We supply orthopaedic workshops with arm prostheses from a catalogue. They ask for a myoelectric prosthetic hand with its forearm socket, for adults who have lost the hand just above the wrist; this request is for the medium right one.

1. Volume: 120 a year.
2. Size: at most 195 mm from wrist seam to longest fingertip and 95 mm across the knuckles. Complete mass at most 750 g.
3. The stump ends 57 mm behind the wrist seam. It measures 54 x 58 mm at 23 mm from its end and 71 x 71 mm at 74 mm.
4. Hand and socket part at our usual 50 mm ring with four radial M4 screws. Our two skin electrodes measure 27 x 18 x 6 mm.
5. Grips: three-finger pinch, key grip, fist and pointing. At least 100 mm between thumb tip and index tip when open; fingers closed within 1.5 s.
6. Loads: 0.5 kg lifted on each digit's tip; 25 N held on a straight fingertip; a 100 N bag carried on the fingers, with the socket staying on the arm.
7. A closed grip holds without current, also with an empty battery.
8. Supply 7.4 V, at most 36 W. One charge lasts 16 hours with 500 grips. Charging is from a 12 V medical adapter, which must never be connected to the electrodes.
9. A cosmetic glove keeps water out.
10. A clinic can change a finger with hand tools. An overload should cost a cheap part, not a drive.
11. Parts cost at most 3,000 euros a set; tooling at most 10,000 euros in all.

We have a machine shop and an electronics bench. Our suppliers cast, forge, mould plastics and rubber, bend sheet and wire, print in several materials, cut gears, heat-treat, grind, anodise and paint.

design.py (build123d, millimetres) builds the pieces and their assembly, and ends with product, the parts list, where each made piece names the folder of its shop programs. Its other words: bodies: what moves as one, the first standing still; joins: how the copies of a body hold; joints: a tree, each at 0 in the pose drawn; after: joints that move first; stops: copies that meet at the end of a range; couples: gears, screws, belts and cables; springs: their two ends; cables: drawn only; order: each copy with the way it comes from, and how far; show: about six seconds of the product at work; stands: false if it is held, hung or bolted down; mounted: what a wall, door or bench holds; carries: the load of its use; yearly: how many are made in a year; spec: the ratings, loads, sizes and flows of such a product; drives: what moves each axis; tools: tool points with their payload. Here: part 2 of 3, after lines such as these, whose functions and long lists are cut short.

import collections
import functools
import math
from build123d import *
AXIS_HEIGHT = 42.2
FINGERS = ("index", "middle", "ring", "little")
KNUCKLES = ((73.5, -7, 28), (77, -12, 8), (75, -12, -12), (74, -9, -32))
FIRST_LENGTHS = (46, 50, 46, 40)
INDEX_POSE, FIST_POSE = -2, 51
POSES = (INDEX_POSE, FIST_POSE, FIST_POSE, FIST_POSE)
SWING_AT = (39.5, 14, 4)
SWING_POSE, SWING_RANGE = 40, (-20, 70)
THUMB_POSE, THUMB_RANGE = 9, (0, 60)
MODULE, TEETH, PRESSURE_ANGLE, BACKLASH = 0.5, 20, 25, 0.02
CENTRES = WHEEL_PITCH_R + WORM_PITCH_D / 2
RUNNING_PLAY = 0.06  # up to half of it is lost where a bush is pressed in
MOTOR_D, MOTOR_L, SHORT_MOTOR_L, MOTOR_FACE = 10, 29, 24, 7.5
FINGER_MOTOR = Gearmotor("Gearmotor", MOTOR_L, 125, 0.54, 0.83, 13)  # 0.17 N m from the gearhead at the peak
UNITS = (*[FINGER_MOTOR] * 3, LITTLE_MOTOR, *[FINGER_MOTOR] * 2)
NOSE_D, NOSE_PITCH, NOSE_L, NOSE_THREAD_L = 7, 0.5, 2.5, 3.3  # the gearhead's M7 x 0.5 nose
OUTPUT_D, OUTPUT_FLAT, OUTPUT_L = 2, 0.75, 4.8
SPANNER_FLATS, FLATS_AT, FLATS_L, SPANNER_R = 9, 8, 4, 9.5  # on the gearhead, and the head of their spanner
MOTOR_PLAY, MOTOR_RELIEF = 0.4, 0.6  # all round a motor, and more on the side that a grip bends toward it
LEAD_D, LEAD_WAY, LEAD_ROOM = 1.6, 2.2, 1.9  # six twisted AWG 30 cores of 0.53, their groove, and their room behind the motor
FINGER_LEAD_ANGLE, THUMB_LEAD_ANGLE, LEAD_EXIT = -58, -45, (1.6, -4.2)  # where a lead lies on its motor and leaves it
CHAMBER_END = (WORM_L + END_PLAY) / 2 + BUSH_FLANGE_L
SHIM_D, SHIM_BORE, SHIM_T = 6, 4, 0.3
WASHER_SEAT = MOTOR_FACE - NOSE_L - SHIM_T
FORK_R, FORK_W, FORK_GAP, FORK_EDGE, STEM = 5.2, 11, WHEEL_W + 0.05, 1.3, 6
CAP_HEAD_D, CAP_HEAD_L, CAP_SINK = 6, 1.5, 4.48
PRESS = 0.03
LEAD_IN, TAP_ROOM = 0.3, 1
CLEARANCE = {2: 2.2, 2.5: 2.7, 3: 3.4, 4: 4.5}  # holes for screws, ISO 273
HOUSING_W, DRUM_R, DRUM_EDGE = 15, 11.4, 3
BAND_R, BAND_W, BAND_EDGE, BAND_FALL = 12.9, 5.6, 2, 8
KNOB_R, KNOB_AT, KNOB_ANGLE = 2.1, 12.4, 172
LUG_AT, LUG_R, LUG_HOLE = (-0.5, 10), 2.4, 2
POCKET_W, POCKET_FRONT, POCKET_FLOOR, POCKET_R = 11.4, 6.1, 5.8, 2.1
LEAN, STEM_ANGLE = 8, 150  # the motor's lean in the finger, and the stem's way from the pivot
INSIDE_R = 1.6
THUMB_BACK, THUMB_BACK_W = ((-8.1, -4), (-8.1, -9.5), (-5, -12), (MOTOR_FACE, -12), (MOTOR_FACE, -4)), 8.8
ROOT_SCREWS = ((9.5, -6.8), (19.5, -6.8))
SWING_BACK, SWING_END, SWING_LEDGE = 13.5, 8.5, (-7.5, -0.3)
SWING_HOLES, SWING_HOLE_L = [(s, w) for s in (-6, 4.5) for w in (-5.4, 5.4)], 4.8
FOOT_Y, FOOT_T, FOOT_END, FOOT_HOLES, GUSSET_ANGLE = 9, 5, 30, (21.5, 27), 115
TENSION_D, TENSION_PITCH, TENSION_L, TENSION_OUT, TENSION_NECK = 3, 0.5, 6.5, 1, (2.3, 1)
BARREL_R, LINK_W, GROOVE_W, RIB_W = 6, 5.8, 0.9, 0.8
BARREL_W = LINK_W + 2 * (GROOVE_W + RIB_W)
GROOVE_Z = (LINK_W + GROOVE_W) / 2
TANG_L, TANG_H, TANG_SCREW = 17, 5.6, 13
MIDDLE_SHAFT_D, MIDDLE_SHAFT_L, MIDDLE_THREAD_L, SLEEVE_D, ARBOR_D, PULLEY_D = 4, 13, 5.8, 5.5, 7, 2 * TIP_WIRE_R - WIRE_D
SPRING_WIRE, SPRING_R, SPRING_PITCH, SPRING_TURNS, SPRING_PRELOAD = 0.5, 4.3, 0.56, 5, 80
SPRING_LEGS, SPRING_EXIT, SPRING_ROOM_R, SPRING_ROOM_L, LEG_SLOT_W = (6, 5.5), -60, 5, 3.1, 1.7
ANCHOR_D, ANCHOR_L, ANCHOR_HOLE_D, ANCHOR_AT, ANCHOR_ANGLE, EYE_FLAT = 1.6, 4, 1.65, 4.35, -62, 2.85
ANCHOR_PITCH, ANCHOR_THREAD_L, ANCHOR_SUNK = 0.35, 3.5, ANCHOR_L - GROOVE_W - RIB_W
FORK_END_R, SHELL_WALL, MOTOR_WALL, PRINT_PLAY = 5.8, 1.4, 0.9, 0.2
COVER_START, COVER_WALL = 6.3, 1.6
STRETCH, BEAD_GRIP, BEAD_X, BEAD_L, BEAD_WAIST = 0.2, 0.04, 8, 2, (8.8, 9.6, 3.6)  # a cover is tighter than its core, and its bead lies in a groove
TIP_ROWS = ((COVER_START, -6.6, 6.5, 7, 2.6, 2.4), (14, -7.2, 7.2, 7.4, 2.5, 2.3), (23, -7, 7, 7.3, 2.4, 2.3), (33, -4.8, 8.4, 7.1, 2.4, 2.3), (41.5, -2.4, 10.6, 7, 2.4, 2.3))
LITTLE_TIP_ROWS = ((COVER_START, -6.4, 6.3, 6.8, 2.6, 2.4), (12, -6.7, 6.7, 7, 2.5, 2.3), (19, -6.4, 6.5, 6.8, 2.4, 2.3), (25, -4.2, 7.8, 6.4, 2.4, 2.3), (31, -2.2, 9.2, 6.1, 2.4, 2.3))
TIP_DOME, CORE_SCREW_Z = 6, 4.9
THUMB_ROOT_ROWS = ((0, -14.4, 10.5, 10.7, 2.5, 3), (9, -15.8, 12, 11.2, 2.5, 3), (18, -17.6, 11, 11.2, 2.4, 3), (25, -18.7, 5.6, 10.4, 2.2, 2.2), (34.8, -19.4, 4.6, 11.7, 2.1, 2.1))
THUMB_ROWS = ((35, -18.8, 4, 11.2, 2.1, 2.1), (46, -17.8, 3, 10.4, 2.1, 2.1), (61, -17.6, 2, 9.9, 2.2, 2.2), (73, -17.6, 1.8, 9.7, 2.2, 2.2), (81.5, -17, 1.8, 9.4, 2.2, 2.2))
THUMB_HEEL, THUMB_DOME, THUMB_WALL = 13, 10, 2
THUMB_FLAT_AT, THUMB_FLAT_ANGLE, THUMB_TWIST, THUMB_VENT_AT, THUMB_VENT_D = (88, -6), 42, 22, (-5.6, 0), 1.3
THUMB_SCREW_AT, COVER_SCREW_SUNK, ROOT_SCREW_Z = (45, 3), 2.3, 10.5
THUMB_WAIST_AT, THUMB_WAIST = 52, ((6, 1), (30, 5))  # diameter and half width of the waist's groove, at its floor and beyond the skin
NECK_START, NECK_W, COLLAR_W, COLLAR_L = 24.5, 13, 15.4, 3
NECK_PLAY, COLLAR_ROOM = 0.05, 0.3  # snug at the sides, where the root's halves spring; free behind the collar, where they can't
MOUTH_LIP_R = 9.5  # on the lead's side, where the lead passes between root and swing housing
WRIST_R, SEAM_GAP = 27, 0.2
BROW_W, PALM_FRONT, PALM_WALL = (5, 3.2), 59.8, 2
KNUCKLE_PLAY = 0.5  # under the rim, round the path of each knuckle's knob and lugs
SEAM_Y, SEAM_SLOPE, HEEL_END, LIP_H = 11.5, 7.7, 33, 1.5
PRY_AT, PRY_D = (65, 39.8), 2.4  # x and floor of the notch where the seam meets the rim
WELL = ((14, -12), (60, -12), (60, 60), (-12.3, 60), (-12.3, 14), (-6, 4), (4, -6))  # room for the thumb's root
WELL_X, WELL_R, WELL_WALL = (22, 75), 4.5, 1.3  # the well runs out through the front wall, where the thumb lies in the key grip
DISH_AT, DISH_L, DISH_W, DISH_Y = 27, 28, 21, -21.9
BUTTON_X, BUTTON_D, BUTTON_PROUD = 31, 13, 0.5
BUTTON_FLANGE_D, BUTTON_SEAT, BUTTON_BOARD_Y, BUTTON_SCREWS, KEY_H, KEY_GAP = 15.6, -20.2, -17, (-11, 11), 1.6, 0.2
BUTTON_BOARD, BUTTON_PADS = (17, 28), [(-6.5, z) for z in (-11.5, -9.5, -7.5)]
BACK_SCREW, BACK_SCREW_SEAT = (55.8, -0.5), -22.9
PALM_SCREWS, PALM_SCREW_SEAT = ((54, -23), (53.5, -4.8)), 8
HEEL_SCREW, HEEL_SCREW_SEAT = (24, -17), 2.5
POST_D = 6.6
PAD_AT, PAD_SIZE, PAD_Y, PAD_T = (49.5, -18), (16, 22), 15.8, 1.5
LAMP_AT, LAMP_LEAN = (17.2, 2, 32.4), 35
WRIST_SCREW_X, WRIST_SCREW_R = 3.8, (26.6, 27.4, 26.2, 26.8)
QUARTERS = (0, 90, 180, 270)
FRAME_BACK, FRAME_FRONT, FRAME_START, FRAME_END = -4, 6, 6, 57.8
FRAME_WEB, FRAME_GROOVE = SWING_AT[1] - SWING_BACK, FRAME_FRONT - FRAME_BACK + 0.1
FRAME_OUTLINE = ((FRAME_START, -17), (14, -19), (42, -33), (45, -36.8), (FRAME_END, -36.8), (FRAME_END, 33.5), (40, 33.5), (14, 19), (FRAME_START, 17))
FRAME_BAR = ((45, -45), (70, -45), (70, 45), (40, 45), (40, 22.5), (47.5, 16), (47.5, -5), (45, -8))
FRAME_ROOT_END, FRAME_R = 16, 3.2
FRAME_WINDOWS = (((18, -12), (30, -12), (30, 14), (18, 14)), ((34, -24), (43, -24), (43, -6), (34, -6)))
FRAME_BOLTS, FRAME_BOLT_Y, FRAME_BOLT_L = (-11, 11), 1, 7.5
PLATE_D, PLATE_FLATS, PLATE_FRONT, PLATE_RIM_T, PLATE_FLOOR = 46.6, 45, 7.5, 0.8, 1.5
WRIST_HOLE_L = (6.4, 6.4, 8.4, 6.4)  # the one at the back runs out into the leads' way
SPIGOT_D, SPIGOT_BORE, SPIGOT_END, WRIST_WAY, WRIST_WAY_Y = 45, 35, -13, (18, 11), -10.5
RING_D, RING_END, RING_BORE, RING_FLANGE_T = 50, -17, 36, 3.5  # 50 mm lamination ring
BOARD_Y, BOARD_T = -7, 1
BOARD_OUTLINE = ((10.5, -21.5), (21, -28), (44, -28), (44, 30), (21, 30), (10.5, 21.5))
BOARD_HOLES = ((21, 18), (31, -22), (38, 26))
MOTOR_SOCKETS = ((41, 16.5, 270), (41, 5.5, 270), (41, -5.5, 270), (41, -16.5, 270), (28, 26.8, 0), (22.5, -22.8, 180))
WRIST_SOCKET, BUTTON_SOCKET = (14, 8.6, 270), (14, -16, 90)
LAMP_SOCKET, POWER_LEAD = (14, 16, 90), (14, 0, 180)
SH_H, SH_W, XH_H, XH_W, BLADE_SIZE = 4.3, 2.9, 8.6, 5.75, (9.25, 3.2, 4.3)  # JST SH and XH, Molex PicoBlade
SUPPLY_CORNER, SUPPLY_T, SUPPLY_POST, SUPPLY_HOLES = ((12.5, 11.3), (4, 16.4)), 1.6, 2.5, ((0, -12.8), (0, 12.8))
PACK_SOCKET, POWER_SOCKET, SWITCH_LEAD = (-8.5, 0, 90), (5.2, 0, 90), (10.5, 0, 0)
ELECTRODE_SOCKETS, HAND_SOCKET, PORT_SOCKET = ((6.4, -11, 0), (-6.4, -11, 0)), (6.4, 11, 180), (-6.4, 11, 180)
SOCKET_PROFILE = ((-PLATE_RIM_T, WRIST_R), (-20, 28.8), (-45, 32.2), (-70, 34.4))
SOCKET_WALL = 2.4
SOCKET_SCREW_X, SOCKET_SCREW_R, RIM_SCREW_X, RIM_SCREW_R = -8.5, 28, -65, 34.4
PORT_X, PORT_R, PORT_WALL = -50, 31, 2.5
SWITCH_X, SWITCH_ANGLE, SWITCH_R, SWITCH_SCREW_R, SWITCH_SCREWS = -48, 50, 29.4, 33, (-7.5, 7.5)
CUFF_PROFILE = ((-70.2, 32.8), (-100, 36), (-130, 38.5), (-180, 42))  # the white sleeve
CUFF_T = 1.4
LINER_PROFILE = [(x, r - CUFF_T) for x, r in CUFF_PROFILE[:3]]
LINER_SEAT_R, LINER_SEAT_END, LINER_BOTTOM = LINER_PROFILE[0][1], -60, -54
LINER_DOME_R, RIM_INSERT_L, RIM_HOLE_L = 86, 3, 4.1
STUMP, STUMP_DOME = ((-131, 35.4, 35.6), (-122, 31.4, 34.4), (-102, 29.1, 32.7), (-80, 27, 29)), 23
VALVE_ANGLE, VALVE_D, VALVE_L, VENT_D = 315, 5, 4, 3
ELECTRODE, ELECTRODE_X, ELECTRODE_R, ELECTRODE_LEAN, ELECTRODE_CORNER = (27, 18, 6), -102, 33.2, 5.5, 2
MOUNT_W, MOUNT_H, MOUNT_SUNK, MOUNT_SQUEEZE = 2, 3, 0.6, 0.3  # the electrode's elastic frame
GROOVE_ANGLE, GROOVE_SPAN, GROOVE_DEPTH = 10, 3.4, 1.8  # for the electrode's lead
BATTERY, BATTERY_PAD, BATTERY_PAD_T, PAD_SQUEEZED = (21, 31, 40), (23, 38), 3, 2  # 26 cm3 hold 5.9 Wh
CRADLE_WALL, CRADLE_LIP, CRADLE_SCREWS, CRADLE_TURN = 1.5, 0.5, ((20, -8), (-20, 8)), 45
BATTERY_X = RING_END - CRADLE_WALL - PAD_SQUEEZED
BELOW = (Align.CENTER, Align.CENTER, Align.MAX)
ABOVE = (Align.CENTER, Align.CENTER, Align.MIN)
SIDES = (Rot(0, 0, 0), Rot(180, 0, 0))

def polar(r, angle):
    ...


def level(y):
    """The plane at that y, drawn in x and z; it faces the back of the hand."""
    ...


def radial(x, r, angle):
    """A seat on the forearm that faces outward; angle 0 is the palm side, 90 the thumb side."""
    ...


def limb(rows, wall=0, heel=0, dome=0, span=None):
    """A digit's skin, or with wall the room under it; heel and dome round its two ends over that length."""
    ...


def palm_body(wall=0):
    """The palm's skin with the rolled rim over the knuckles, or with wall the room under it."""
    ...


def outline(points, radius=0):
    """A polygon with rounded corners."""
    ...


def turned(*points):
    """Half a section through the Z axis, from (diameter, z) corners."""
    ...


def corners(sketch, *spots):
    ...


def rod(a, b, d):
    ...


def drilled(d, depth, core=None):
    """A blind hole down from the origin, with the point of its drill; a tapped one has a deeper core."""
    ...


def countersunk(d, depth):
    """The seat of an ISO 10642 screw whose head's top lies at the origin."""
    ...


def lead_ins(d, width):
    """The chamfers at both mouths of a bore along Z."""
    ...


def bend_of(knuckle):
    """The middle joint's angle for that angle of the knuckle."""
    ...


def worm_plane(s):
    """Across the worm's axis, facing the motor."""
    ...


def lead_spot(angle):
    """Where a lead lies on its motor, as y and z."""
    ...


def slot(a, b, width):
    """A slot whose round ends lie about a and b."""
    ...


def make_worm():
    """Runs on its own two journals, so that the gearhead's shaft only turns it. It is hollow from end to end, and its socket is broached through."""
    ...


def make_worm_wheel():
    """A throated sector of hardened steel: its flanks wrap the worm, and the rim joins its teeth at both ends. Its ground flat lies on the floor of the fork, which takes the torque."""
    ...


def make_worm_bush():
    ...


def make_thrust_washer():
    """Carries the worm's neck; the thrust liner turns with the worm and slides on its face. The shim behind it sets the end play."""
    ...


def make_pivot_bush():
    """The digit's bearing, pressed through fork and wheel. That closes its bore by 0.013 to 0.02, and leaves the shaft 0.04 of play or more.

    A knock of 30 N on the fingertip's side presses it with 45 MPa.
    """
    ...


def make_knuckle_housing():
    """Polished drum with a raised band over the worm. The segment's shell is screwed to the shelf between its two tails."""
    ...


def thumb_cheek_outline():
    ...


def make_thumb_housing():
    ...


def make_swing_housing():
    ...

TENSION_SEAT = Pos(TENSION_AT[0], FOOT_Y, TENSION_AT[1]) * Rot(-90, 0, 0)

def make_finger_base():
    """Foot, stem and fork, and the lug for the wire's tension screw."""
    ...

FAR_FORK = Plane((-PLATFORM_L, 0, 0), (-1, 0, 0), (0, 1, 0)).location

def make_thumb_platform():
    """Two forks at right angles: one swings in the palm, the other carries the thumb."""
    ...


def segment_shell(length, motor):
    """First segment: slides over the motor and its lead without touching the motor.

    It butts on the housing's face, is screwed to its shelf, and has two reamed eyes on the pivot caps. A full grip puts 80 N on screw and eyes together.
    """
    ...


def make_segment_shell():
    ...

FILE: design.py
def make_long_segment_shell():
    return segment_shell(FIRST_LENGTHS[1], MOTOR_L)


def make_short_segment_shell():
    return segment_shell(FIRST_LENGTHS[3], SHORT_MOTOR_L)


def link_outline():
    with BuildSketch() as sketch:
        Circle(BARREL_R)
        Rectangle(TANG_L, TANG_H, align=(Align.MIN, Align.CENTER))
        fillet(corners(sketch, *((x, side * TANG_H / 2) for x in (BARREL_R, TANG_L) for side in (-1, 1))), INSIDE_R)
    return sketch.sketch


def spring_room_outline():
    """The coil's pocket, and the slot whose outer wall the moving leg presses on."""
    with BuildSketch() as sketch:
        Circle(SPRING_ROOM_R)
        with Locations(Rot(0, 0, SPRING_EXIT) * Pos(SPRING_R + (SPRING_WIRE - LEG_SLOT_W) / 2, SPRING_LEGS[1] / 2)):
            SlotCenterToCenter(SPRING_LEGS[1], LEG_SLOT_W, rotation=90)
    return sketch.sketch


def make_tip_link():
    with BuildPart() as link:
        extrude(link_outline(), LINK_W / 2, both=True)
        Hole(SLEEVE_D / 2)
        add(lead_ins(SLEEVE_D, LINK_W)[0], mode=Mode.SUBTRACT)
        extrude(Pos(0, 0, -LINK_W / 2) * spring_room_outline(), SPRING_ROOM_L, mode=Mode.SUBTRACT)
        with Locations((*polar(ANCHOR_AT, ANCHOR_ANGLE), LINK_W / 2)):
            Hole(ANCHOR_D / 2, ANCHOR_THREAD_L)  # M1.6
        with Locations((TANG_SCREW, 0)):
            Hole(2 / 2)  # M2
    return link.part


def make_wire_pulley():
    """Rib, wire drum and the sleeve that is the middle joint's bearing. The wire's eye lies round a screwed pin that rib and link both carry."""
    end, sleeve, rim = BARREL_W / 2, SLEEVE_D + PRESS, 2 * BARREL_R
    with BuildPart() as pulley:
        revolve(turned((MIDDLE_SHAFT_D, end), (rim - 0.4, end), (rim, end - 0.2), (rim, end - RIB_W), (PULLEY_D, end - RIB_W), (PULLEY_D, LINK_W / 2),
                       (sleeve, LINK_W / 2), (sleeve, 0.5 - end), (sleeve - LEAD_IN, -end), (MIDDLE_SHAFT_D, -end)), Axis.Z)
        with Locations((EYE_FLAT, 0, LINK_W / 2)):
            Box(BARREL_R, rim, GROOVE_W, align=(Align.MIN, Align.CENTER, Align.MIN), mode=Mode.SUBTRACT)
        with Locations((ANCHOR_AT, 0)):
            Hole(ANCHOR_HOLE_D / 2)
    return pulley.part


def make_spring_drum():
    end, floor, rim = -BARREL_W / 2, SPRING_ROOM_L - LINK_W / 2, 2 * BARREL_R
    with BuildPart() as drum:
        revolve(turned((SLEEVE_D, end), (rim - 0.4, end), (rim, end + 0.2), (rim, end + RIB_W), (ARBOR_D, end + RIB_W), (ARBOR_D, floor), (SLEEVE_D, floor)), Axis.Z)
    return drum.part


def make_middle_shaft():
    with BuildPart() as shaft:
        Cylinder((MIDDLE_SHAFT_D - RUNNING_PLAY) / 2, MIDDLE_SHAFT_L)
        chamfer(shaft.edges().filter_by(GeomType.CIRCLE), LEAD_IN)
        Hole(2.05 / 2)
        with Locations(*(side * Pos(0, 0, MIDDLE_SHAFT_L / 2) for side in SIDES)):
            Hole(2.5 / 2, MIDDLE_THREAD_L)  # M2.5
    return shaft.part


def spring_wrap(knuckle):
    return 360 * SPRING_TURNS + 90 + SPRING_EXIT + bend_of(knuckle)


def spring_path(knuckle):
    coil = Rot(0, 0, -90) * Edge.make_helix(SPRING_PITCH, SPRING_PITCH * spring_wrap(knuckle) / 360, SPRING_R, (0, 0, -GROOVE_Z))
    turns = [coil.trim(k / 12, (k + 1) / 12) for k in range(12)]
    return [Edge.make_line(coil @ 0 - (coil % 0) * SPRING_LEGS[0], coil @ 0), *turns, Edge.make_line(coil @ 1, coil @ 1 + (coil % 1) * SPRING_LEGS[1])]


def return_spring(knuckle):
    """Torsion spring of the middle joint, wound up as far as that finger is bent."""
    path = spring_path(knuckle)
    with BuildPart() as spring:
        with BuildSketch(Plane(path[0] @ 0, z_dir=path[0] % 0)):
            Circle(SPRING_WIRE / 2)
        sweep(path=Wire(path))
    return spring.part


def make_return_spring():
    return return_spring(FIST_POSE)


def make_index_return_spring():
    return return_spring(INDEX_POSE)


def tip_room(rows, wall=COVER_WALL, grip=0):
    """The room under a fingertip's cover, with the waist that its bead leaves."""
    with BuildPart() as room:
        add(limb(rows, wall, dome=TIP_DOME, span=(COVER_START - 1, rows[-1][0])))
        with BuildSketch(Plane.YZ.offset(BEAD_X)):
            Circle(2 * BARREL_R)
            RectangleRounded(BEAD_WAIST[0] + 2 * grip, BEAD_WAIST[1] + 2 * grip, BEAD_WAIST[2] + grip, mode=Mode.SUBTRACT)
        extrude(amount=BEAD_L, mode=Mode.SUBTRACT)
    return room.part


def tip_core(rows):
    with BuildPart() as core:
        add(tip_room(rows, COVER_WALL - STRETCH, BEAD_GRIP))
        split(bisect_by=Plane.YZ.offset(COVER_START))
        Box(TANG_L + 0.3, TANG_H + 0.3, LINK_W + 0.3, align=(Align.MIN, Align.CENTER, Align.CENTER), mode=Mode.SUBTRACT)
        add(Pos(TANG_SCREW, 0, CORE_SCREW_Z) * countersunk(2, 4), mode=Mode.SUBTRACT)
    return core.part


def tip_cover(rows):
    with BuildPart() as cover:
        add(limb(rows, dome=TIP_DOME))
        add(tip_room(rows), mode=Mode.SUBTRACT)
    return cover.part


def make_tip_core():
    return tip_core(TIP_ROWS)


def make_short_tip_core():
    return tip_core(LITTLE_TIP_ROWS)


def make_tip_cover():
    return tip_cover(TIP_ROWS)


def make_short_tip_cover():
    return tip_cover(LITTLE_TIP_ROWS)


# ================================================================ thumb
TWIST = Pos(0, -CENTRES) * Rot(-THUMB_TWIST, 0, 0) * Pos(0, CENTRES)  # turns the pad toward the index
THUMB_SCREW = TWIST * Plane((*THUMB_SCREW_AT, 0), (1, 0, 0), (0, 1, 0)).location


def thumb_neck(play=0, behind=0):
    """The square neck and collar by which the root's halves hold the core."""
    with BuildPart() as neck:
        with BuildSketch(worm_plane(NECK_START - behind)):
            RectangleRounded(COLLAR_W + 2 * play, COLLAR_W + 2 * play, 5)
        extrude(amount=behind + COLLAR_L + play)
        with BuildSketch(worm_plane(NECK_START)):
            RectangleRounded(NECK_W + 2 * play, NECK_W + 2 * play, 2.5)
        extrude(amount=THUMB_ROWS[0][0] + 1 - NECK_START)
    return neck.part


@functools.cache
def thumb_root():
    with BuildPart() as root:
        add(limb(THUMB_ROOT_ROWS, heel=THUMB_HEEL))
        with BuildSketch():
            offset(thumb_cheek_outline(), PRINT_PLAY)
            with Locations((3, 1)):
                Circle(7)
        extrude(amount=HOUSING_W / 2, both=True, mode=Mode.SUBTRACT)
        with BuildSketch():
            offset(outline(THUMB_BACK), PRINT_PLAY)
        extrude(amount=THUMB_BACK_W / 2 + PRINT_PLAY, both=True, mode=Mode.SUBTRACT)
        Cylinder(CAP_HEAD_D / 2 + 0.05, HOUSING_W + 2 * CAP_HEAD_L + 0.4, mode=Mode.SUBTRACT)
        add(thumb_neck(NECK_PLAY, COLLAR_ROOM), mode=Mode.SUBTRACT)
        add(rod((MOTOR_FACE - 0.3, -CENTRES), (NECK_START + 1, -CENTRES), MOTOR_D + 2 * MOTOR_PLAY), mode=Mode.SUBTRACT)
        y, z = lead_spot(THUMB_LEAD_ANGLE)
        extrude(slot((NECK_START, y), (MOTOR_FACE, LEAD_EXIT[0]), LEAD_WAY + 0.4), z - LEAD_WAY / 2, mode=Mode.SUBTRACT)
        with BuildSketch() as mouth:  # for the platform's neck and the lead
            offset(outline(((0, 0), *(polar(30, 90 + angle) for angle in THUMB_RANGE))), STEM / 2 + 0.8)
        extrude(amount=POCKET_W / 2 - 0.2, both=True, mode=Mode.SUBTRACT)
        with BuildSketch():
            add(mouth.sketch)
            Circle(MOUTH_LIP_R, mode=Mode.SUBTRACT)
        extrude(amount=-HOUSING_W, mode=Mode.SUBTRACT)
        for flip in (0, 180):
            with Locations(*(Pos(*spot) * Rot(flip, 0, 0) * Pos(0, 0, ROOT_SCREW_Z) for spot in ROOT_SCREWS)):
                add(countersunk(2, 4), mode=Mode.SUBTRACT)
    return root.part


def make_inner_thumb_root():
    with BuildPart() as half:
        add(thumb_root())
        split(bisect_by=Plane.XY.offset(SEAM_GAP / 2))
    return half.part


def make_outer_thumb_root():
    with BuildPart() as half:
        add(thumb_root())
        split(bisect_by=Plane.XY.offset(-SEAM_GAP / 2), keep=Keep.BOTTOM)
    return half.part


def thumb_body(wall=0):
    """The thumb's skin with the slanted flat at its tip, or with wall the room under it."""
    with BuildPart() as body:
        add(limb(THUMB_ROWS, wall, dome=THUMB_DOME, span=(THUMB_ROWS[0][0] - bool(wall), THUMB_ROWS[-1][0])))
        split(bisect_by=Plane(TWIST * Plane(THUMB_FLAT_AT, z_dir=polar(1, THUMB_FLAT_ANGLE)).location).offset(-wall), keep=Keep.BOTTOM)
    return body.part


def thumb_waist():
    """The groove round the thumb's breakaway, which should give at about 48 N on the tip. It widens outward, so that the waist tears before its sides meet."""
    with BuildPart() as groove:
        revolve(turned(*((d, -half) for d, half in THUMB_WAIST), *THUMB_WAIST[::-1]), Axis.Z)
    return worm_plane(THUMB_WAIST_AT).location * groove.part


def make_thumb_core():
    end = MOTOR_FACE + MOTOR_L + 2 * LEAD_ROOM
    with BuildPart() as core:
        add(thumb_body(THUMB_WALL - STRETCH))
        split(bisect_by=Plane.YZ.offset(THUMB_ROWS[0][0]))
        add(thumb_neck())
        add(rod((0, -CENTRES), (end, -CENTRES), MOTOR_D + 2 * MOTOR_PLAY), mode=Mode.SUBTRACT)
        extrude(Plane.YZ * slot((-CENTRES, 0), lead_spot(THUMB_LEAD_ANGLE), LEAD_WAY), end, mode=Mode.SUBTRACT)
        add(cover_screw_room(), mode=Mode.SUBTRACT)
        add(THUMB_SCREW * drilled(1.7, 10.5), mode=Mode.SUBTRACT)
        add(thumb_waist(), mode=Mode.SUBTRACT)
    return core.part


def cover_screw_room(sunk=COVER_SCREW_SUNK):
    """The head seats on the core, half a millimetre under the gripping face, and pegs the cover."""
    return THUMB_SCREW * rod((0, 0, -sunk), (0, 0, 20), 4.4)


def thumb_vent():
    """Lets the air out of the cover's tip as it is pulled on."""
    return rod((THUMB_ROWS[-1][0], *THUMB_VENT_AT), (THUMB_ROWS[-1][0] + THUMB_DOME, *THUMB_VENT_AT), THUMB_VENT_D)


def make_thumb_cover():
    with BuildPart() as cover:
        add(thumb_body())
        add(thumb_body(THUMB_WALL), mode=Mode.SUBTRACT)
        add([cover_screw_room(2 * THUMB_WALL), thumb_vent()], mode=Mode.SUBTRACT)
    return cover.part


# ================================================================ palm
LAMP = Pos(*LAMP_AT) * Rot(0, -LAMP_LEAN, 0)
WRIST_SCREWS = [radial(WRIST_SCREW_X, r, angle) for r, angle in zip(WRIST_SCREW_R, QUARTERS)]


def seam(lift=0):
    """The parting of back and palm; it faces the palm."""
    return Plane((0, SEAM_Y, 0), (0, 0, 1), (*polar(1, 90 - SEAM_SLOPE), 0)).offset(lift)


def thumb_well(wall=0):
    with BuildPart() as well:
        with BuildSketch(Plane((WELL_X[0] - wall, *SWING_AT[1:]), (0, *polar(1, SWING_RANGE[0])), (1, 0, 0))):
            add(outline(WELL, WELL_R + 2))
            if wall:
                offset(amount=wall)
        extrude(amount=WELL_X[1] - WELL_X[0] + 2 * wall)
        fillet(well.edges().filter_by(Plane.YZ), WELL_R + wall)
    return well.part


def hub_outline(play=0):
    """The wrist plate's hub; the back shell slides off along its two flats."""
    with BuildSketch() as sketch:
        Circle(PLATE_D / 2 + play)
        Rectangle(2 * PLATE_D, PLATE_FLATS + 2 * play, mode=Mode.INTERSECT)
    return sketch.sketch


@functools.cache
def palm_wall():
    """The closed skin from which the three shells are cut."""
    with BuildPart() as room:
        add(palm_body(PALM_WALL))
        add(thumb_well(WELL_WALL), mode=Mode.SUBTRACT)
        with BuildSketch(Plane.YZ.offset(PLATE_FRONT - 1)):  # collar that bears on the wrist plate
            Circle(2 * WRIST_R)
            add(hub_outline(PRINT_PLAY), mode=Mode.SUBTRACT)
        extrude(amount=-10, mode=Mode.SUBTRACT)
        with BuildSketch(level(BUTTON_SEAT)), Locations((DISH_AT, 0)):
            SlotOverall(DISH_L + 3.6, DISH_W + 3.6)
        with BuildSketch(level(BUTTON_BOARD_Y)), Locations(*((BUTTON_X, z) for z in BUTTON_SCREWS)):
            Circle(2.9)
        with BuildSketch(level(FRAME_BACK)), Locations(BACK_SCREW):
            Circle(POST_D / 2)
        extrude(amount=30, mode=Mode.SUBTRACT)
        with BuildSketch(level(PAD_Y - 1.5)), Locations(PAD_AT):
            RectangleRounded(PAD_SIZE[0] + 3, PAD_SIZE[1] + 3, 5.5)
        with BuildSketch(level(FRAME_FRONT)), Locations(*PALM_SCREWS):
            Circle(POST_D / 2)
        with BuildSketch(level(FRAME_WEB)), Locations(HEEL_SCREW):
            Circle(POST_D / 2)
        extrude(amount=-30, mode=Mode.SUBTRACT)
        with Locations(LAMP * Pos(0, 0, 1)):
            Cylinder(3.2, 6, align=ABOVE, mode=Mode.SUBTRACT)
    with BuildPart() as wall:
        add(palm_body())
        add(thumb_well(), mode=Mode.SUBTRACT)
        add(room.part, mode=Mode.SUBTRACT)
        with BuildSketch(Plane.YZ.offset(FRAME_END - 1)), Locations((FRAME_FRONT - 1, 0)):
            for x, y, z in KNUCKLES:  # stems, knobs and leads
                with Locations((0, z)):
                    RectangleRounded(FRAME_FRONT + 4.2 - y, POCKET_W, 1, align=(Align.MAX, Align.CENTER))
        extrude(amount=PALM_FRONT - FRAME_END + 1.2, mode=Mode.SUBTRACT)
        with Locations(*WRIST_SCREWS):
            add(countersunk(2, 6), mode=Mode.SUBTRACT)
        with Locations((PRY_AT[0], SEAM_Y - PRY_AT[0] * math.tan(math.radians(SEAM_SLOPE)), PRY_AT[1])):
            Cylinder(PRY_D / 2, PALM_WALL, align=ABOVE, mode=Mode.SUBTRACT)
    return wall.part


def lip_room(wall, lift):
    """What lies within the outer half of the wall, from the back up to lift beyond the seam: there the back shell's lip stands."""
    with BuildPart() as lip:
        add(palm_body(wall))
        split(bisect_by=seam(lift), keep=Keep.BOTTOM)
        with Locations((PLATE_FRONT + 1.1 * wall, 0, 0)):
            Box(FRAME_END - PLATE_FRONT - 3 - 2.2 * wall, 100, 100, align=(Align.MIN, Align.CENTER, Align.CENTER), mode=Mode.INTERSECT)
    return lip.part


def largest(part):
    return part.solids().sort_by(SortBy.VOLUME)[-1]


def make_back_shell():
    with BuildPart() as beyond:
        with Locations(seam(-SEAM_GAP / 2)):
            Box(200, 200, 50, align=ABOVE)
        add(lip_room(PALM_WALL / 2 + 0.1, LIP_H), mode=Mode.SUBTRACT)
    with BuildPart() as shell:
        add(largest(palm_wall() - beyond.part))
        with Locations((PLATE_FRONT + PRINT_PLAY, 0, 0)):
            Box(20, 20, PLATE_FLATS + 2 * PRINT_PLAY, align=(Align.MAX, Align.MIN, Align.CENTER), mode=Mode.SUBTRACT)
        with BuildSketch(level(DISH_Y)), Locations((DISH_AT, 0)):
            SlotOverall(DISH_L, DISH_W)
        extrude(amount=4, taper=-35, mode=Mode.SUBTRACT)
        with Locations(level(BUTTON_BOARD_Y)), Locations((BUTTON_X, 0)):
            Cylinder(BUTTON_D / 2 + 0.2, 10, align=ABOVE, mode=Mode.SUBTRACT)
            with Locations(*((0, z) for z in BUTTON_SCREWS)):
                Cylinder(3 / 2, 3.9, align=ABOVE, mode=Mode.SUBTRACT)  # inserts M2
        with Locations(level(BACK_SCREW_SEAT - 4)), Locations(BACK_SCREW):
            CounterBoreHole(2.4 / 2, 5 / 2, 4, 25)
        with Locations(LAMP):
            Cylinder(3.1 / 2, 8, align=ABOVE, mode=Mode.SUBTRACT)
            with Locations((0, 0, 1)):
                Cylinder(4.2 / 2, 4, align=BELOW, mode=Mode.SUBTRACT)
        with Locations(*KNUCKLES):
            for reach, width in ((KNOB_AT + KNOB_R, BAND_W), (math.hypot(*LUG_AT) + LUG_R, HOUSING_W)):
                Cylinder(reach + KNUCKLE_PLAY, width + 2 * KNUCKLE_PLAY, mode=Mode.SUBTRACT)
    return shell.part


@functools.cache
def palm_side():
    with BuildPart() as behind:
        with Locations(seam(SEAM_GAP / 2)):
            Box(200, 200, 50, align=BELOW)
        add(lip_room(PALM_WALL / 2 - 0.1, LIP_H + SEAM_GAP))
        with BuildSketch(level(FRAME_WEB - 1)):  # the posts and the well stay whole
            add(outline(((20, -23), (40, -27), (FRAME_END + 0.2, -27), (FRAME_END + 0.2, 31), (20, 31))))
        extrude(amount=-30, mode=Mode.SUBTRACT)
    with BuildPart() as side:
        add(largest(palm_wall() - behind.part))
        with BuildSketch(level(0)), Locations((SWING_AT[0], SWING_AT[2] + (SWING_END - MOTOR_FACE) / 2)):
            Rectangle(HOUSING_W + 2 * CAP_HEAD_L + 1, SWING_END + MOTOR_FACE + 1.6)
            with Locations((-3.5, SWING_END + 2)):
                RectangleRounded(10, 7, 1.5)  # the thumb's lead
        extrude(amount=-30, mode=Mode.SUBTRACT)
    return side.part


def make_heel_shell():
    with BuildPart() as shell:
        add(palm_side())
        split(bisect_by=Plane.YZ.offset(HEEL_END - SEAM_GAP / 2), keep=Keep.BOTTOM)
        with Locations(-level(HEEL_SCREW_SEAT + 20)), Locations((HEEL_SCREW[0], -HEEL_SCREW[1])):
            CounterBoreHole(2.4 / 2, 4.4 / 2, 20, 30)
    return shell.part


def make_palm_shell():
    with BuildPart() as shell:
        add(palm_side())
        split(bisect_by=Plane.YZ.offset(HEEL_END + SEAM_GAP / 2))
        with BuildSketch(level(PAD_Y)), Locations(PAD_AT):
            RectangleRounded(PAD_SIZE[0] + 0.4, PAD_SIZE[1] + 0.4, 4.2)
        extrude(amount=-10, mode=Mode.SUBTRACT)
        with Locations(-level(PALM_SCREW_SEAT + 10)), Locations(*((x, -z) for x, z in PALM_SCREWS)):
            CounterBoreHole(2.4 / 2, 4.4 / 2, 10, 20)
    return shell.part


def make_palm_pad():
    with BuildPart() as pad:
        with BuildSketch():
            RectangleRounded(*PAD_SIZE, 4)
        extrude(amount=PAD_T)
    return pad.part


def button_section():
    """Outside and inside of the button, from its skirt on the board to its middle."""
    flange, top = BUTTON_BOARD_Y - BUTTON_SEAT, BUTTON_BOARD_Y - DISH_Y + BUTTON_PROUD
    outside = ((BUTTON_FLANGE_D, 0), (BUTTON_FLANGE_D - 0.2, flange), (BUTTON_D, flange), (BUTTON_D - 0.1, top - 0.3), (BUTTON_D - 0.7, top), (BUTTON_D - 2, top), (BUTTON_D - 2.6, top - 0.3), (0, top - 0.3))
    inside = ((BUTTON_D - 0.4, 0), (BUTTON_D - 2.6, top - 1.4), (4, top - 1.4), (3, KEY_H + KEY_GAP), (0, KEY_H + KEY_GAP))
    return outside, inside


def make_button():
    outside, inside = button_section()
    with BuildPart() as button:
        revolve(turned(*outside, *inside[::-1]), Axis.Z)
    return button.part


def seat_outline(x, z):
    """The groove in which a finger's foot lies."""
    with BuildSketch() as sketch:
        with Locations((x - FOOT_END - POCKET_R, z)):
            RectangleRounded(FOOT_END, STEM + 0.05, POCKET_R, align=(Align.MIN, Align.CENTER))
    return sketch.sketch


FOOT_SCREWS = [(x - hole, y + FOOT_Y, z) for x, y, z in KNUCKLES for hole in FOOT_HOLES]
SWING_SCREWS = [(SWING_AT[0] + w, SWING_AT[2] - s) for s, w in SWING_HOLES]

def make_palm_frame():
    with BuildPart() as frame:
        extrude(level(FRAME_WEB) * outline(FRAME_OUTLINE, FRAME_R), FRAME_WEB - FRAME_BACK)
        with BuildSketch(level(FRAME_WEB)):  # knuckle bar and root
            add(outline(FRAME_BAR, POCKET_R))
            Rectangle(2 * FRAME_ROOT_END, 80)
            add(outline(FRAME_OUTLINE, FRAME_R), mode=Mode.INTERSECT)
        extrude(amount=FRAME_WEB - FRAME_FRONT)
        for window in FRAME_WINDOWS:
            extrude(level(0) * outline(window, FRAME_R), 10, both=True, mode=Mode.SUBTRACT)
        for x, y, z in KNUCKLES:
            extrude(level(y + FOOT_Y) * seat_outline(x, z), 10, mode=Mode.SUBTRACT)
        with Locations(level(FRAME_BACK)):
            with Locations(*((x, z) for x, y, z in FOOT_SCREWS)):
                Hole(2.5 / 2)  # M2.5
            with Locations(*BOARD_HOLES, *PALM_SCREWS, HEEL_SCREW, BACK_SCREW):
                Hole(2 / 2)  # M2
            with Locations(*SWING_SCREWS):
                Hole(CLEARANCE[2] / 2)
        with Locations(*(Pos(FRAME_START, FRAME_BOLT_Y, z) * Rot(0, -90, 0) for z in FRAME_BOLTS)):
            add(drilled(3, FRAME_BOLT_L, 2.5), mode=Mode.SUBTRACT)  # M3
    return frame.part


def make_wrist_plate():
    with BuildPart() as plate:
        section = ((PLATE_FRONT, 0), (PLATE_FRONT, PLATE_D - 2), (PLATE_FRONT - 1, PLATE_D), (0, PLATE_D), (0, 2 * WRIST_R), (-PLATE_RIM_T, 2 * WRIST_R), (-PLATE_RIM_T, SPIGOT_D - 0.06),
                   (SPIGOT_END + 0.5, SPIGOT_D - 0.06), (SPIGOT_END, SPIGOT_D - 1.06), (SPIGOT_END, SPIGOT_BORE), (PLATE_FLOOR, SPIGOT_BORE), (PLATE_FLOOR, 0))
        revolve(outline([(x, d / 2) for x, d in section]), Axis.X)
        with Locations(*(side * Pos(0, 0, PLATE_FLATS / 2) for side in SIDES)):
            Box(10, 30, 5, align=(Align.MIN, Align.CENTER, Align.MIN), mode=Mode.SUBTRACT)
        with Locations((FRAME_START, FRAME_BOLT_Y, 0)):  # groove that clocks the frame
            Box(10, FRAME_GROOVE, 60, align=(Align.MIN, Align.CENTER, Align.CENTER), mode=Mode.SUBTRACT)
        with Locations(Plane.YZ.offset(PLATE_FRONT)):
            with Locations(*((FRAME_BOLT_Y, z) for z in FRAME_BOLTS)):
                Hole(CLEARANCE[3] / 2)
        with BuildSketch(Plane.YZ), Locations((WRIST_WAY_Y, 0)):  # passes the wrist's leads with their plugs on
            SlotOverall(*WRIST_WAY, rotation=90)
        extrude(amount=PLATE_FRONT, mode=Mode.SUBTRACT)
        for angle, depth in zip(QUARTERS, WRIST_HOLE_L):
            add(radial(WRIST_SCREW_X, PLATE_D / 2, angle) * drilled(2, depth, 1.6), mode=Mode.SUBTRACT)  # M2
        with Locations(*(radial(SOCKET_SCREW_X, SPIGOT_D / 2, angle) for angle in QUARTERS)):
            Hole(4 / 2, 7)  # M4
    return plate.part


def make_main_board():
    with BuildPart() as board:
        extrude(outline(BOARD_OUTLINE), BOARD_T)
        with Locations(*BOARD_HOLES):
            Hole(CLEARANCE[2] / 2)
    return board.part


def make_supply_board():
    half = (*SUPPLY_CORNER, *((-x, y) for x, y in SUPPLY_CORNER[::-1]))
    with BuildPart() as board:
        extrude(outline((*half, *((-x, -y) for x, y in half))), SUPPLY_T)
        with Locations(*SUPPLY_HOLES):
            Hole(CLEARANCE[2] / 2)
    return board.part


def make_button_board():
    with BuildPart() as board:
        Box(*BUTTON_BOARD, BOARD_T, align=ABOVE)
        with Locations(*((0, z) for z in BUTTON_SCREWS)):
            Hole(CLEARANCE[2] / 2)
    return board.part


# ================================================================ socket
PORT = radial(PORT_X, PORT_R, 180)
SWITCH = radial(SWITCH_X, SWITCH_R, SWITCH_ANGLE)
SWITCH_HEADS = [radial(SWITCH_X + x, SWITCH_SCREW_R - 0.1 * x - 0.4, SWITCH_ANGLE) for x in SWITCH_SCREWS]
SOCKET_SCREWS = [radial(SOCKET_SCREW_X, SOCKET_SCREW_R, angle) for angle in QUARTERS]
RIM_SCREWS = [radial(RIM_SCREW_X, RIM_SCREW_R, angle) for angle in QUARTERS]
ELECTRODE_ANGLES = (0, 180)  # over flexors and extensors
ELECTRODES = [radial(ELECTRODE_X, ELECTRODE_R, angle) * Rot(0, ELECTRODE_LEAN, 0) for angle in ELECTRODE_ANGLES]
VALVE = radial(RIM_SCREW_X, LINER_SEAT_R - 0.2, VALVE_ANGLE)
CRADLE = Rot(CRADLE_TURN, 0, 0)


def make_socket():
    end = SOCKET_PROFILE[-1][0]
    with BuildPart() as socket:
        with BuildSketch():
            with BuildLine():
                Spline(*SOCKET_PROFILE)
                Polyline(SOCKET_PROFILE[-1], (end, LINER_SEAT_R + SEAM_GAP), (LINER_SEAT_END + 0.5, LINER_SEAT_R + SEAM_GAP), *((x, r - SOCKET_WALL) for x, r in SOCKET_PROFILE[2:0:-1]),
                         (RING_END, RING_D / 2 + PRINT_PLAY), (-PLATE_RIM_T, RING_D / 2 + PRINT_PLAY), SOCKET_PROFILE[0])
            make_face()
        revolve(axis=Axis.X)
        with Locations(PORT):
            Cylinder(7.8, PORT_WALL, align=BELOW)
            Cylinder(10.4 / 2, 5, align=ABOVE, mode=Mode.SUBTRACT)
            Cylinder(8.2 / 2, 10, mode=Mode.SUBTRACT)
        with Locations(SWITCH):
            Box(21, 8, 1.5, align=ABOVE)
            Box(21, 8, 3, align=BELOW, mode=Mode.SUBTRACT)
            Box(6.4, 3.4, 14, mode=Mode.SUBTRACT)
        with Locations(VALVE):
            Hole(VENT_D / 2, 5)
        for seats, d in ((SOCKET_SCREWS, 4), (RIM_SCREWS, 3), (SWITCH_HEADS, 2)):
            with Locations(*seats):
                add(countersunk(d, 6), mode=Mode.SUBTRACT)
    return socket.part


def electrode_outline(beyond=0):
    with BuildSketch() as sketch:
        RectangleRounded(ELECTRODE[0] + 2 * beyond, ELECTRODE[1] + 2 * beyond, ELECTRODE_CORNER + beyond)
    return sketch.sketch


def make_inner_socket():
    """An airtight cup that holds by suction: the stump drives the air out through the valve, and the sleeve seals the mouth on the arm.

    100 N take 0.28 bar. A lacquer inside and out closes the nylon's pores, and the inserts' holes are blind.
    The oval bore keeps it from turning; the electrodes' leads lie in open grooves on the dry side.
    """
    mouth, seat_end = LINER_PROFILE[-1][0], (LINER_SEAT_END, LINER_SEAT_R)
    course = ((LINER_BOTTOM, LINER_SEAT_R), *LINER_PROFILE[:2])
    groove = outline((*((x, r - GROOVE_DEPTH) for x, r in course), *((x, r + 1) for x, r in course[::-1])))
    with BuildPart() as cup:
        with BuildSketch():
            with BuildLine():
                ThreePointArc(*LINER_PROFILE)
                Polyline(LINER_PROFILE[-1], (mouth, 0), (LINER_BOTTOM, 0))
                RadiusArc(seat_end, (LINER_BOTTOM, 0), LINER_DOME_R)
                Line(seat_end, LINER_PROFILE[0])
            make_face()
        revolve(axis=Axis.X)
        add(limb(tuple((x, -y, y, z, 2, 2) for x, y, z in STUMP), dome=STUMP_DOME), mode=Mode.SUBTRACT)
        for angle, seat in zip(ELECTRODE_ANGLES, ELECTRODES):
            extrude(seat * electrode_outline(0.6), 10, both=True, mode=Mode.SUBTRACT)
            extrude(seat * Pos(0, 0, -MOUNT_SUNK - MOUNT_H) * electrode_outline(MOUNT_W - MOUNT_SQUEEZE), 10, mode=Mode.SUBTRACT)
            revolve(Rot(angle + GROOVE_ANGLE - GROOVE_SPAN / 2, 0, 0) * groove, Axis.X, GROOVE_SPAN, mode=Mode.SUBTRACT)
        with Locations(VALVE):
            CounterBoreHole(VENT_D / 2, VALVE_D / 2 + 0.05, VALVE_L, 12)
        with Locations(*(radial(RIM_SCREW_X, LINER_SEAT_R, angle) for angle in QUARTERS)):
            Hole(4 / 2, RIM_HOLE_L)  # inserts M3
    return cup.part


def make_socket_ring():
    seat = RING_END + RING_FLANGE_T
    with BuildPart() as ring:
        section = ((-PLATE_RIM_T, SPIGOT_D + 1), (-PLATE_RIM_T, RING_D), (RING_END + 0.5, RING_D), (RING_END, RING_D - 1), (RING_END, RING_BORE), (seat, RING_BORE),
                   (seat, SPIGOT_D), (-PLATE_RIM_T - 0.5, SPIGOT_D))
        revolve(outline([(x, d / 2) for x, d in section]), Axis.X)
        with Locations(*(radial(SOCKET_SCREW_X, RING_D / 2, angle) for angle in QUARTERS)):
            Hole(CLEARANCE[4] / 2, 5)
        with Locations(CRADLE * Plane.YZ.offset(seat).location), Locations(*CRADLE_SCREWS):
            Hole(2 / 2, RING_FLANGE_T)  # M2
    return ring.part


def make_battery_pad():
    """Foam that wedges the pack in its cradle and gives when the pouch swells."""
    with BuildPart() as pad:
        with BuildSketch():
            RectangleRounded(*BATTERY_PAD, 1.5)
        extrude(amount=BATTERY_PAD_T)
    return pad.part


def make_battery_cradle():
    """A box on the socket ring, open on one side, into which the pack slides over a lip; two posts carry the supply board in the wrist's hollow."""
    depth, wide, high = BATTERY[0] + PAD_SQUEEZED + CRADLE_WALL, *BATTERY[1:]
    bay_x, bay_r = SOCKET_PROFILE[1][0], SOCKET_PROFILE[1][1] - SOCKET_WALL - 0.3
    with BuildPart() as cradle:
        with BuildSketch(Plane.YZ.offset(RING_END)):
            RectangleRounded(wide + 2 * CRADLE_WALL + 0.4, high + 2 * CRADLE_WALL + 0.4, 2.5)
        extrude(amount=-depth - CRADLE_WALL)
        revolve(outline(((RING_END, 0), (RING_END, RING_D / 2 - 0.2), (bay_x, bay_r), (LINER_BOTTOM, bay_r), (LINER_BOTTOM, 0))), Axis.X, mode=Mode.INTERSECT)
        extrude(Plane.YZ.offset(RING_END) * slot(*CRADLE_SCREWS, 6), -CRADLE_WALL)
        with BuildSketch(Plane.YZ.offset(RING_END - CRADLE_WALL)), Locations((5, 0)):
            RectangleRounded(wide + 10, high + 0.4, 1.5)
        extrude(amount=CRADLE_WALL - depth, mode=Mode.SUBTRACT)
        with Locations((RING_END - depth, wide / 2 + 0.2, 0)):
            Box(CRADLE_LIP, CRADLE_WALL, high / 2, align=(Align.MIN, Align.MIN, Align.CENTER))
        with BuildSketch(Plane.YZ.offset(RING_END)):
            with Locations((wide / 2, 2), (-wide / 2, -2)):
                Rectangle(7, 11)  # leads
            with Locations(*CRADLE_SCREWS):
                Circle(2.4 / 2)
        extrude(amount=-depth / 2, mode=Mode.SUBTRACT)
        with Locations(Plane.YZ.offset(RING_END + SUPPLY_POST)), Locations(*SUPPLY_HOLES):
            Cylinder(POST_D / 2, SUPPLY_POST, align=BELOW)
            Hole(3 / 2, 3.2)  # inserts M2
    return cradle.part


# ================================================================ bought parts
def screw(kind, d, length):
    """ISO 4762 cap, ISO 7380 button, ISO 7045 pan, ISO 10642 countersunk or a tapping screw."""
    tip = ((d, 0.12 * d - length), (0.76 * d, -length)) if kind != "tapping" else ((d, 0.8 * d - length), (0.2 * d, -length))
    head, high = {"cap": ({2: 3.8, 2.5: 4.5, 3: 5.5}.get(d), d), "button": (1.88 * d, 0.55 * d), "pan": (2 * d, 0.8 * d), "tapping": (1.9 * d, 0.83 * d), "sunk": (2.24 * d, 0)}[kind]
    with BuildPart() as part:
        with BuildSketch(Plane.XZ):
            with BuildLine():
                under = (d, (d - head) / 2) if kind == "sunk" else (d, 0)
                Polyline(*((r / 2, z) for r, z in ((head, 0), under, *tip, (0, -length), (0, high))))
                if kind == "sunk":
                    Line((0, 0), (head / 2, 0))
                elif kind == "cap":
                    Polyline((0, high), (head / 2 - 0.2, high), (head / 2, high - 0.2), (head / 2, 0))
                else:
                    crown, land = (0.2 * head, 0.15 * high) if kind == "button" else (0.3 * head, 0.45 * high)
                    Line((0, high), (crown, high))
                    RadiusArc((crown, high), (head / 2, land), 0.55 * head)
                    Line((head / 2, land), (head / 2, 0))
            make_face()
        revolve(axis=Axis.Z)
        with BuildSketch(Plane.XY.offset(high)):
            if kind in ("pan", "tapping"):
                Rectangle(d, d / 4)
                Rectangle(d / 4, d)
            else:
                RegularPolygon((0.4 if kind == "cap" else 0.3) * d, 6, major_radius=False)
        extrude(amount=-0.42 * d, mode=Mode.SUBTRACT)
    return part.part


def sleeve(outside, bore, length, align=ABOVE):
    with BuildPart() as part:
        Cylinder(outside / 2, length, align=align)
        Hole(bore / 2)
    return part.part


def anchor_pin():
    """ISO 2342 headless screw: the wire's eye lies on its plain shank."""
    with BuildPart() as part:
        Cylinder(ANCHOR_D / 2, ANCHOR_L, align=ABOVE)
        with Locations((0, 0, ANCHOR_L)):
            Box(0.3, 2 * ANCHOR_D, 0.6, align=BELOW, mode=Mode.SUBTRACT)
    return part.part


def gearmotor(length):
    """Threaded nose, planetary gearhead, motor and encoder; the face that seats is at z = 0.

    It is drawn tight by its flats with 0.8 N m, over four times its own peak. The lead leaves the middle of its end, so it may seat at any angle.
    """
    with BuildPart() as case:
        Cylinder(MOTOR_D / 2, length, align=ABOVE)
        Cylinder(NOSE_D / 2, NOSE_L, align=BELOW)
        with Locations((0, 0, 0.42 * length), (0, 0, length - 2.5)):
            add(sleeve(MOTOR_D + 1, MOTOR_D - 0.4, 0.3), mode=Mode.SUBTRACT)
        with PolarLocations(SPANNER_FLATS / 2, 2), Locations((0, 0, FLATS_AT)):
            Box(2, MOTOR_D, FLATS_L, align=(Align.MIN, Align.CENTER, Align.CENTER), mode=Mode.SUBTRACT)
        Cylinder(OUTPUT_D / 2 + 0.02, 2 * (NOSE_L + LEAD_IN), mode=Mode.SUBTRACT)
    return case.part


def gearmotor_shaft():
    with BuildPart() as shaft:
        with Locations((0, 0, NOSE_L)):
            Cylinder(OUTPUT_D / 2, 2 * NOSE_L + OUTPUT_L, align=BELOW)
        chamfer(shaft.edges().sort_by(Axis.Z)[0], LEAD_IN)
        with Locations((OUTPUT_FLAT, 0, -NOSE_L - 0.5)):
            Box(2, 4, 10, align=(Align.MIN, Align.CENTER, Align.MAX), mode=Mode.SUBTRACT)
    return shaft.part


def plug(length, width, height):
    """A board socket with its keyed plug in it."""
    with BuildPart() as part:
        Box(length, width, height, align=ABOVE)
        with Locations((0, 0, height)):
            Box(length - 1, width - 0.8, 1.2, align=ABOVE)
    return part.part


def lamp():
    with BuildPart() as part:
        Box(3, 0.5, 4, align=BELOW)
        Cylinder(3.8 / 2, 1, align=ABOVE)
        Cylinder(3 / 2, 5.16, align=ABOVE)
        fillet(part.edges().sort_by(Axis.Z)[-1], 1.4)
    return part.part


def charging_port():
    with BuildPart() as part:
        revolve(turned((0, -13), (6.5, -13), (6.5, -8), (8, -8), (8, 0), (10, 0), (10, 2), (5.7, 2), (5.7, -7), (2, -7), (2, 1), (0, 1)), Axis.Z)
    return part.part


def port_nut():
    with BuildPart() as part:
        with BuildSketch():
            RegularPolygon(11 / 2, 6, major_radius=False, rotation=30)
            Circle(8 / 2, mode=Mode.SUBTRACT)
        extrude(amount=-2)
    return part.part


def main_switch():
    with BuildPart() as part:
        Box(19.5, 5.8, 1.2, align=BELOW)
        Box(12.7, 6.6, 6, align=BELOW)
        with Locations((1.4, 0, 0)):
            Box(3, 3, 6.2, align=ABOVE)
        with Locations(*((x, 0) for x in SWITCH_SCREWS)):
            Hole(2 / 2)
    return part.part


def battery():
    with BuildPart() as part:
        Box(*BATTERY, align=(Align.MAX, Align.CENTER, Align.CENTER))
        fillet(part.edges().filter_by(Axis.X), 1.5)
    return part.part


def electrode():
    with BuildPart() as part:
        extrude(electrode_outline(), 0.5 - ELECTRODE[2])
        with Locations(*((x, 0) for x in (-9, 0, 9))):
            Box(4.5, 13, ELECTRODE[2], align=BELOW)  # titanium contacts
    return part.part


def electrode_mount():
    """Seals the window, and gives as the muscle swells."""
    with BuildPart() as part:
        extrude(electrode_outline(MOUNT_W), -MOUNT_H)
        extrude(electrode_outline(-0.1), -MOUNT_H, mode=Mode.SUBTRACT)
    return part.part


def suspension_sleeve():
    """As it lies stretched over the inner socket and the forearm."""
    inside = [(x, r - CUFF_T - 0.1) for x, r in CUFF_PROFILE]
    with BuildPart() as part:
        with BuildSketch():
            with BuildLine():
                for side in (CUFF_PROFILE, inside):
                    ThreePointArc(*side[:3])
                    Line(*side[2:])
                Line(CUFF_PROFILE[0], inside[0])
                Line(CUFF_PROFILE[-1], inside[-1])
            make_face()
        revolve(axis=Axis.X)
    return part.part


def valve():
    with BuildPart() as part:
        revolve(turned((0, -0.5), (VENT_D, -0.5), (VENT_D, 0), (VALVE_D, 0), (VALVE_D, LEAD_IN - VALVE_L), (VALVE_D - 2 * LEAD_IN, -VALVE_L), (2, -VALVE_L), (2, -1.5), (0, -1.5)), Axis.Z)
    return part.part


# ================================================================ places
HAND = Pos(0, 0, AXIS_HEIGHT) * Rot(0, 0, -90)
BASES = [HAND * Pos(*spot) for spot in KNUCKLES]
TENSIONERS = [base * TENSION_SEAT * Pos(0, 0, TENSION_OUT) for base in BASES]
FIRSTS = [base * Rot(0, 0, pose) for base, pose in zip(BASES, POSES)]
MIDDLES = [first * Pos(length, 0, 0) for first, length in zip(FIRSTS, FIRST_LENGTHS)]
TIPS = [middle * Rot(0, 0, bend_of(pose)) for middle, pose in zip(MIDDLES, POSES)]
SWING = HAND * Plane(SWING_AT, (0, 0, -1), (1, 0, 0)).location
PLATFORM = SWING * Rot(0, 0, SWING_POSE - 90)
THUMB = PLATFORM * FAR_FORK * Rot(0, 0, 90 - THUMB_POSE)
AXES = (*FINGERS, "thumb", "swing")
DRIVES = [*(first * Rot(0, 0, LEAN) for first in FIRSTS), THUMB, SWING]
STEMS = [*(STEM_ANGLE - LEAN - pose for pose in POSES), 90 + THUMB_POSE, 90 + SWING_POSE]
FORKS = [drive * Rot(0, 0, stem - 180) for drive, stem in zip(DRIVES, STEMS)]
WORM_AXES = [drive * worm_plane(0).location for drive in DRIVES]
WORMS = [axis * Rot(0, 0, TEETH * (90 - stem) % 360) for axis, stem in zip(WORM_AXES, STEMS)]
BOARD = HAND * level(BOARD_Y).location
BUTTON = HAND * level(BUTTON_BOARD_Y).location * Pos(BUTTON_X, 0, 0)
PACK = HAND * CRADLE
SUPPLY = PACK * Plane.YZ.offset(RING_END + SUPPLY_POST).location


def on_board(x, z, turn=0):
    return BOARD * Pos(x, z, BOARD_T) * Rot(0, 0, turn)


def on_supply(x, y, turn=0):
    return SUPPLY * Pos(x, y, SUPPLY_T) * Rot(0, 0, turn)


def from_back(x, y, z):
    return HAND * Pos(x, y, z) * Rot(90, 0, 0)


def from_palm(x, y, z):
    return HAND * Pos(x, y, z) * Rot(-90, 0, 0)


def motor_seats(axes, motor):
    return [axis * Pos(0, 0, MOTOR_FACE) for axis, unit in zip(axes, UNITS) if unit == motor]


def copies(places, piece):
    return [place * piece for place in places]


if __name__ == "__main__":
    pivots = [drive * side for drive in DRIVES for side in SIDES]
    segment = make_segment_shell()
    assembly = Compound(children=[
        HAND * make_palm_frame(),  # Palm frame-1
        HAND * make_back_shell(),  # Back shell-1
        HAND * make_heel_shell(),  # Heel shell-1
        HAND * make_palm_shell(),  # Palm shell-1
        from_palm(PAD_AT[0], PAD_Y, PAD_AT[1]) * make_palm_pad(),  # Palm pad-1
        HAND * make_wrist_plate(),  # Wrist plate-1
        *copies([HAND * Pos(PLATE_FLOOR, FRAME_BOLT_Y, z) * Rot(0, -90, 0) for z in FRAME_BOLTS], screw("cap", 3, 10)),  # Frame bolt
        *copies([HAND * seat for seat in WRIST_SCREWS], screw("sunk", 2, 8)),  # Wrist screw
        from_back(BACK_SCREW[0], BACK_SCREW_SEAT, BACK_SCREW[1]) * screw("pan", 2, 22),  # Back screw-1
        *copies([from_palm(x, PALM_SCREW_SEAT, z) for x, z in PALM_SCREWS] + [from_palm(HEEL_SCREW[0], HEEL_SCREW_SEAT, HEEL_SCREW[1])], screw("pan", 2, 6)),  # Shell screw
        BOARD * make_main_board(),  # Main board-1
        *copies([from_back(x, FRAME_BACK, z) for x, z in BOARD_HOLES], sleeve(4, 2.2, FRAME_BACK - BOARD_Y)),  # Board spacer
        *copies([on_board(*spot) for spot in BOARD_HOLES], screw("pan", 2, 8)),  # Board screw
        *copies([on_board(*spot) for spot in MOTOR_SOCKETS], plug(*BLADE_SIZE)),  # Motor plug
        *copies([*(on_supply(*spot) for spot in ELECTRODE_SOCKETS), on_board(*BUTTON_SOCKET)], plug(5, SH_W, SH_H)),  # Signal plug
        *copies([on_board(*WRIST_SOCKET), on_supply(*HAND_SOCKET)], plug(6, SH_W, SH_H)),  # Wrist plug
        on_board(*LAMP_SOCKET) * plug(4, SH_W, SH_H),  # Indicator plug-1
        BUTTON * make_button(),  # Button-1
        BUTTON * Pos(0, 0, -BOARD_T) * make_button_board(),  # Button board-1
        *copies([BUTTON * Pos(0, z, 0) * SIDES[1] for z in BUTTON_SCREWS], sleeve(3, 2, 3, BELOW)),  # Button insert
        *copies([BUTTON * Pos(0, z, -BOARD_T) * SIDES[1] for z in BUTTON_SCREWS], screw("pan", 2, 4)),  # Button screw
        HAND * LAMP * lamp(),  # Indicator-1
        # socket
        HAND * make_socket(),  # Socket-1
        HAND * make_inner_socket(),  # Inner socket-1
        HAND * make_socket_ring(),  # Socket ring-1
        PACK * make_battery_cradle(),  # Battery cradle-1
        PACK * Pos(BATTERY_X, 0, 0) * battery(),  # Battery-1
        PACK * Plane.YZ.offset(BATTERY_X).location * make_battery_pad(),  # Battery pad-1
        *copies([PACK * Pos(RING_END - CRADLE_WALL, *spot) * Rot(0, -90, 0) for spot in CRADLE_SCREWS], screw("pan", 2, 5)),  # Cradle screw
        SUPPLY * make_supply_board(),  # Supply board-1
        *copies([SUPPLY * Pos(*spot) for spot in SUPPLY_HOLES], sleeve(3, 2, 3, BELOW)),  # Supply insert
        *copies([on_supply(*spot) for spot in SUPPLY_HOLES], screw("pan", 2, 4)),  # Supply screw
        on_supply(*POWER_SOCKET) * plug(12.4, XH_W, XH_H),  # Power plug-1
        on_supply(*PACK_SOCKET) * plug(14.9, XH_W, XH_H),  # Pack plug-1
        on_supply(*PORT_SOCKET) * plug(4, SH_W, SH_H),  # Port plug-1
        *copies([HAND * seat for seat in SOCKET_SCREWS], screw("sunk", 4, 10)),  # Socket screw
        *copies([HAND * seat for seat in RIM_SCREWS], screw("sunk", 3, 6)),  # Rim screw
        *copies([HAND * radial(RIM_SCREW_X, LINER_SEAT_R - 0.1, angle) for angle in QUARTERS], sleeve(4, 3, RIM_INSERT_L, BELOW)),  # Rim insert
        HAND * PORT * charging_port(),  # Charging port-1
        HAND * PORT * Pos(0, 0, -PORT_WALL) * port_nut(),  # Port nut-1
        HAND * SWITCH * main_switch(),  # Main switch-1
        *copies([HAND * seat for seat in SWITCH_HEADS], screw("sunk", 2, 6)),  # Switch screw
        *copies([HAND * seat for seat in ELECTRODES], electrode()),  # Electrode
        *copies([HAND * seat * Pos(0, 0, -MOUNT_SUNK) for seat in ELECTRODES], electrode_mount()),  # Electrode mount
        HAND * VALVE * valve(),  # Expulsion valve-1
        HAND * suspension_sleeve(),  # Suspension sleeve-1
        # six drives
        *copies(BASES, make_finger_base()),  # Finger base
        *copies(DRIVES[:4], make_knuckle_housing()),  # Knuckle housing
        THUMB * make_thumb_housing(),  # Thumb housing-1
        SWING * make_swing_housing(),  # Swing housing-1
        PLATFORM * make_thumb_platform(),  # Thumb platform-1
        *copies(FORKS, make_worm_wheel()),  # Worm wheel
        *copies(FORKS, make_pivot_bush()),  # Pivot bush
        *copies(WORMS, make_worm()),  # Worm
        *copies([axis * Pos(0, 0, -CHAMBER_END) for axis in WORM_AXES], make_worm_bush()),  # Worm bush
        *copies([axis * Pos(0, 0, WASHER_SEAT) for axis in WORM_AXES], make_thrust_washer()),  # Thrust washer
        *copies([axis * Pos(0, 0, WASHER_SEAT) for axis in WORM_AXES], sleeve(SHIM_D, SHIM_BORE, SHIM_T)),  # Worm shim
        *copies(motor_seats(WORM_AXES, FINGER_MOTOR), gearmotor(FINGER_MOTOR.length)),  # Gearmotor
        *copies(motor_seats(WORMS, FINGER_MOTOR), gearmotor_shaft()),  # Gearmotor shaft
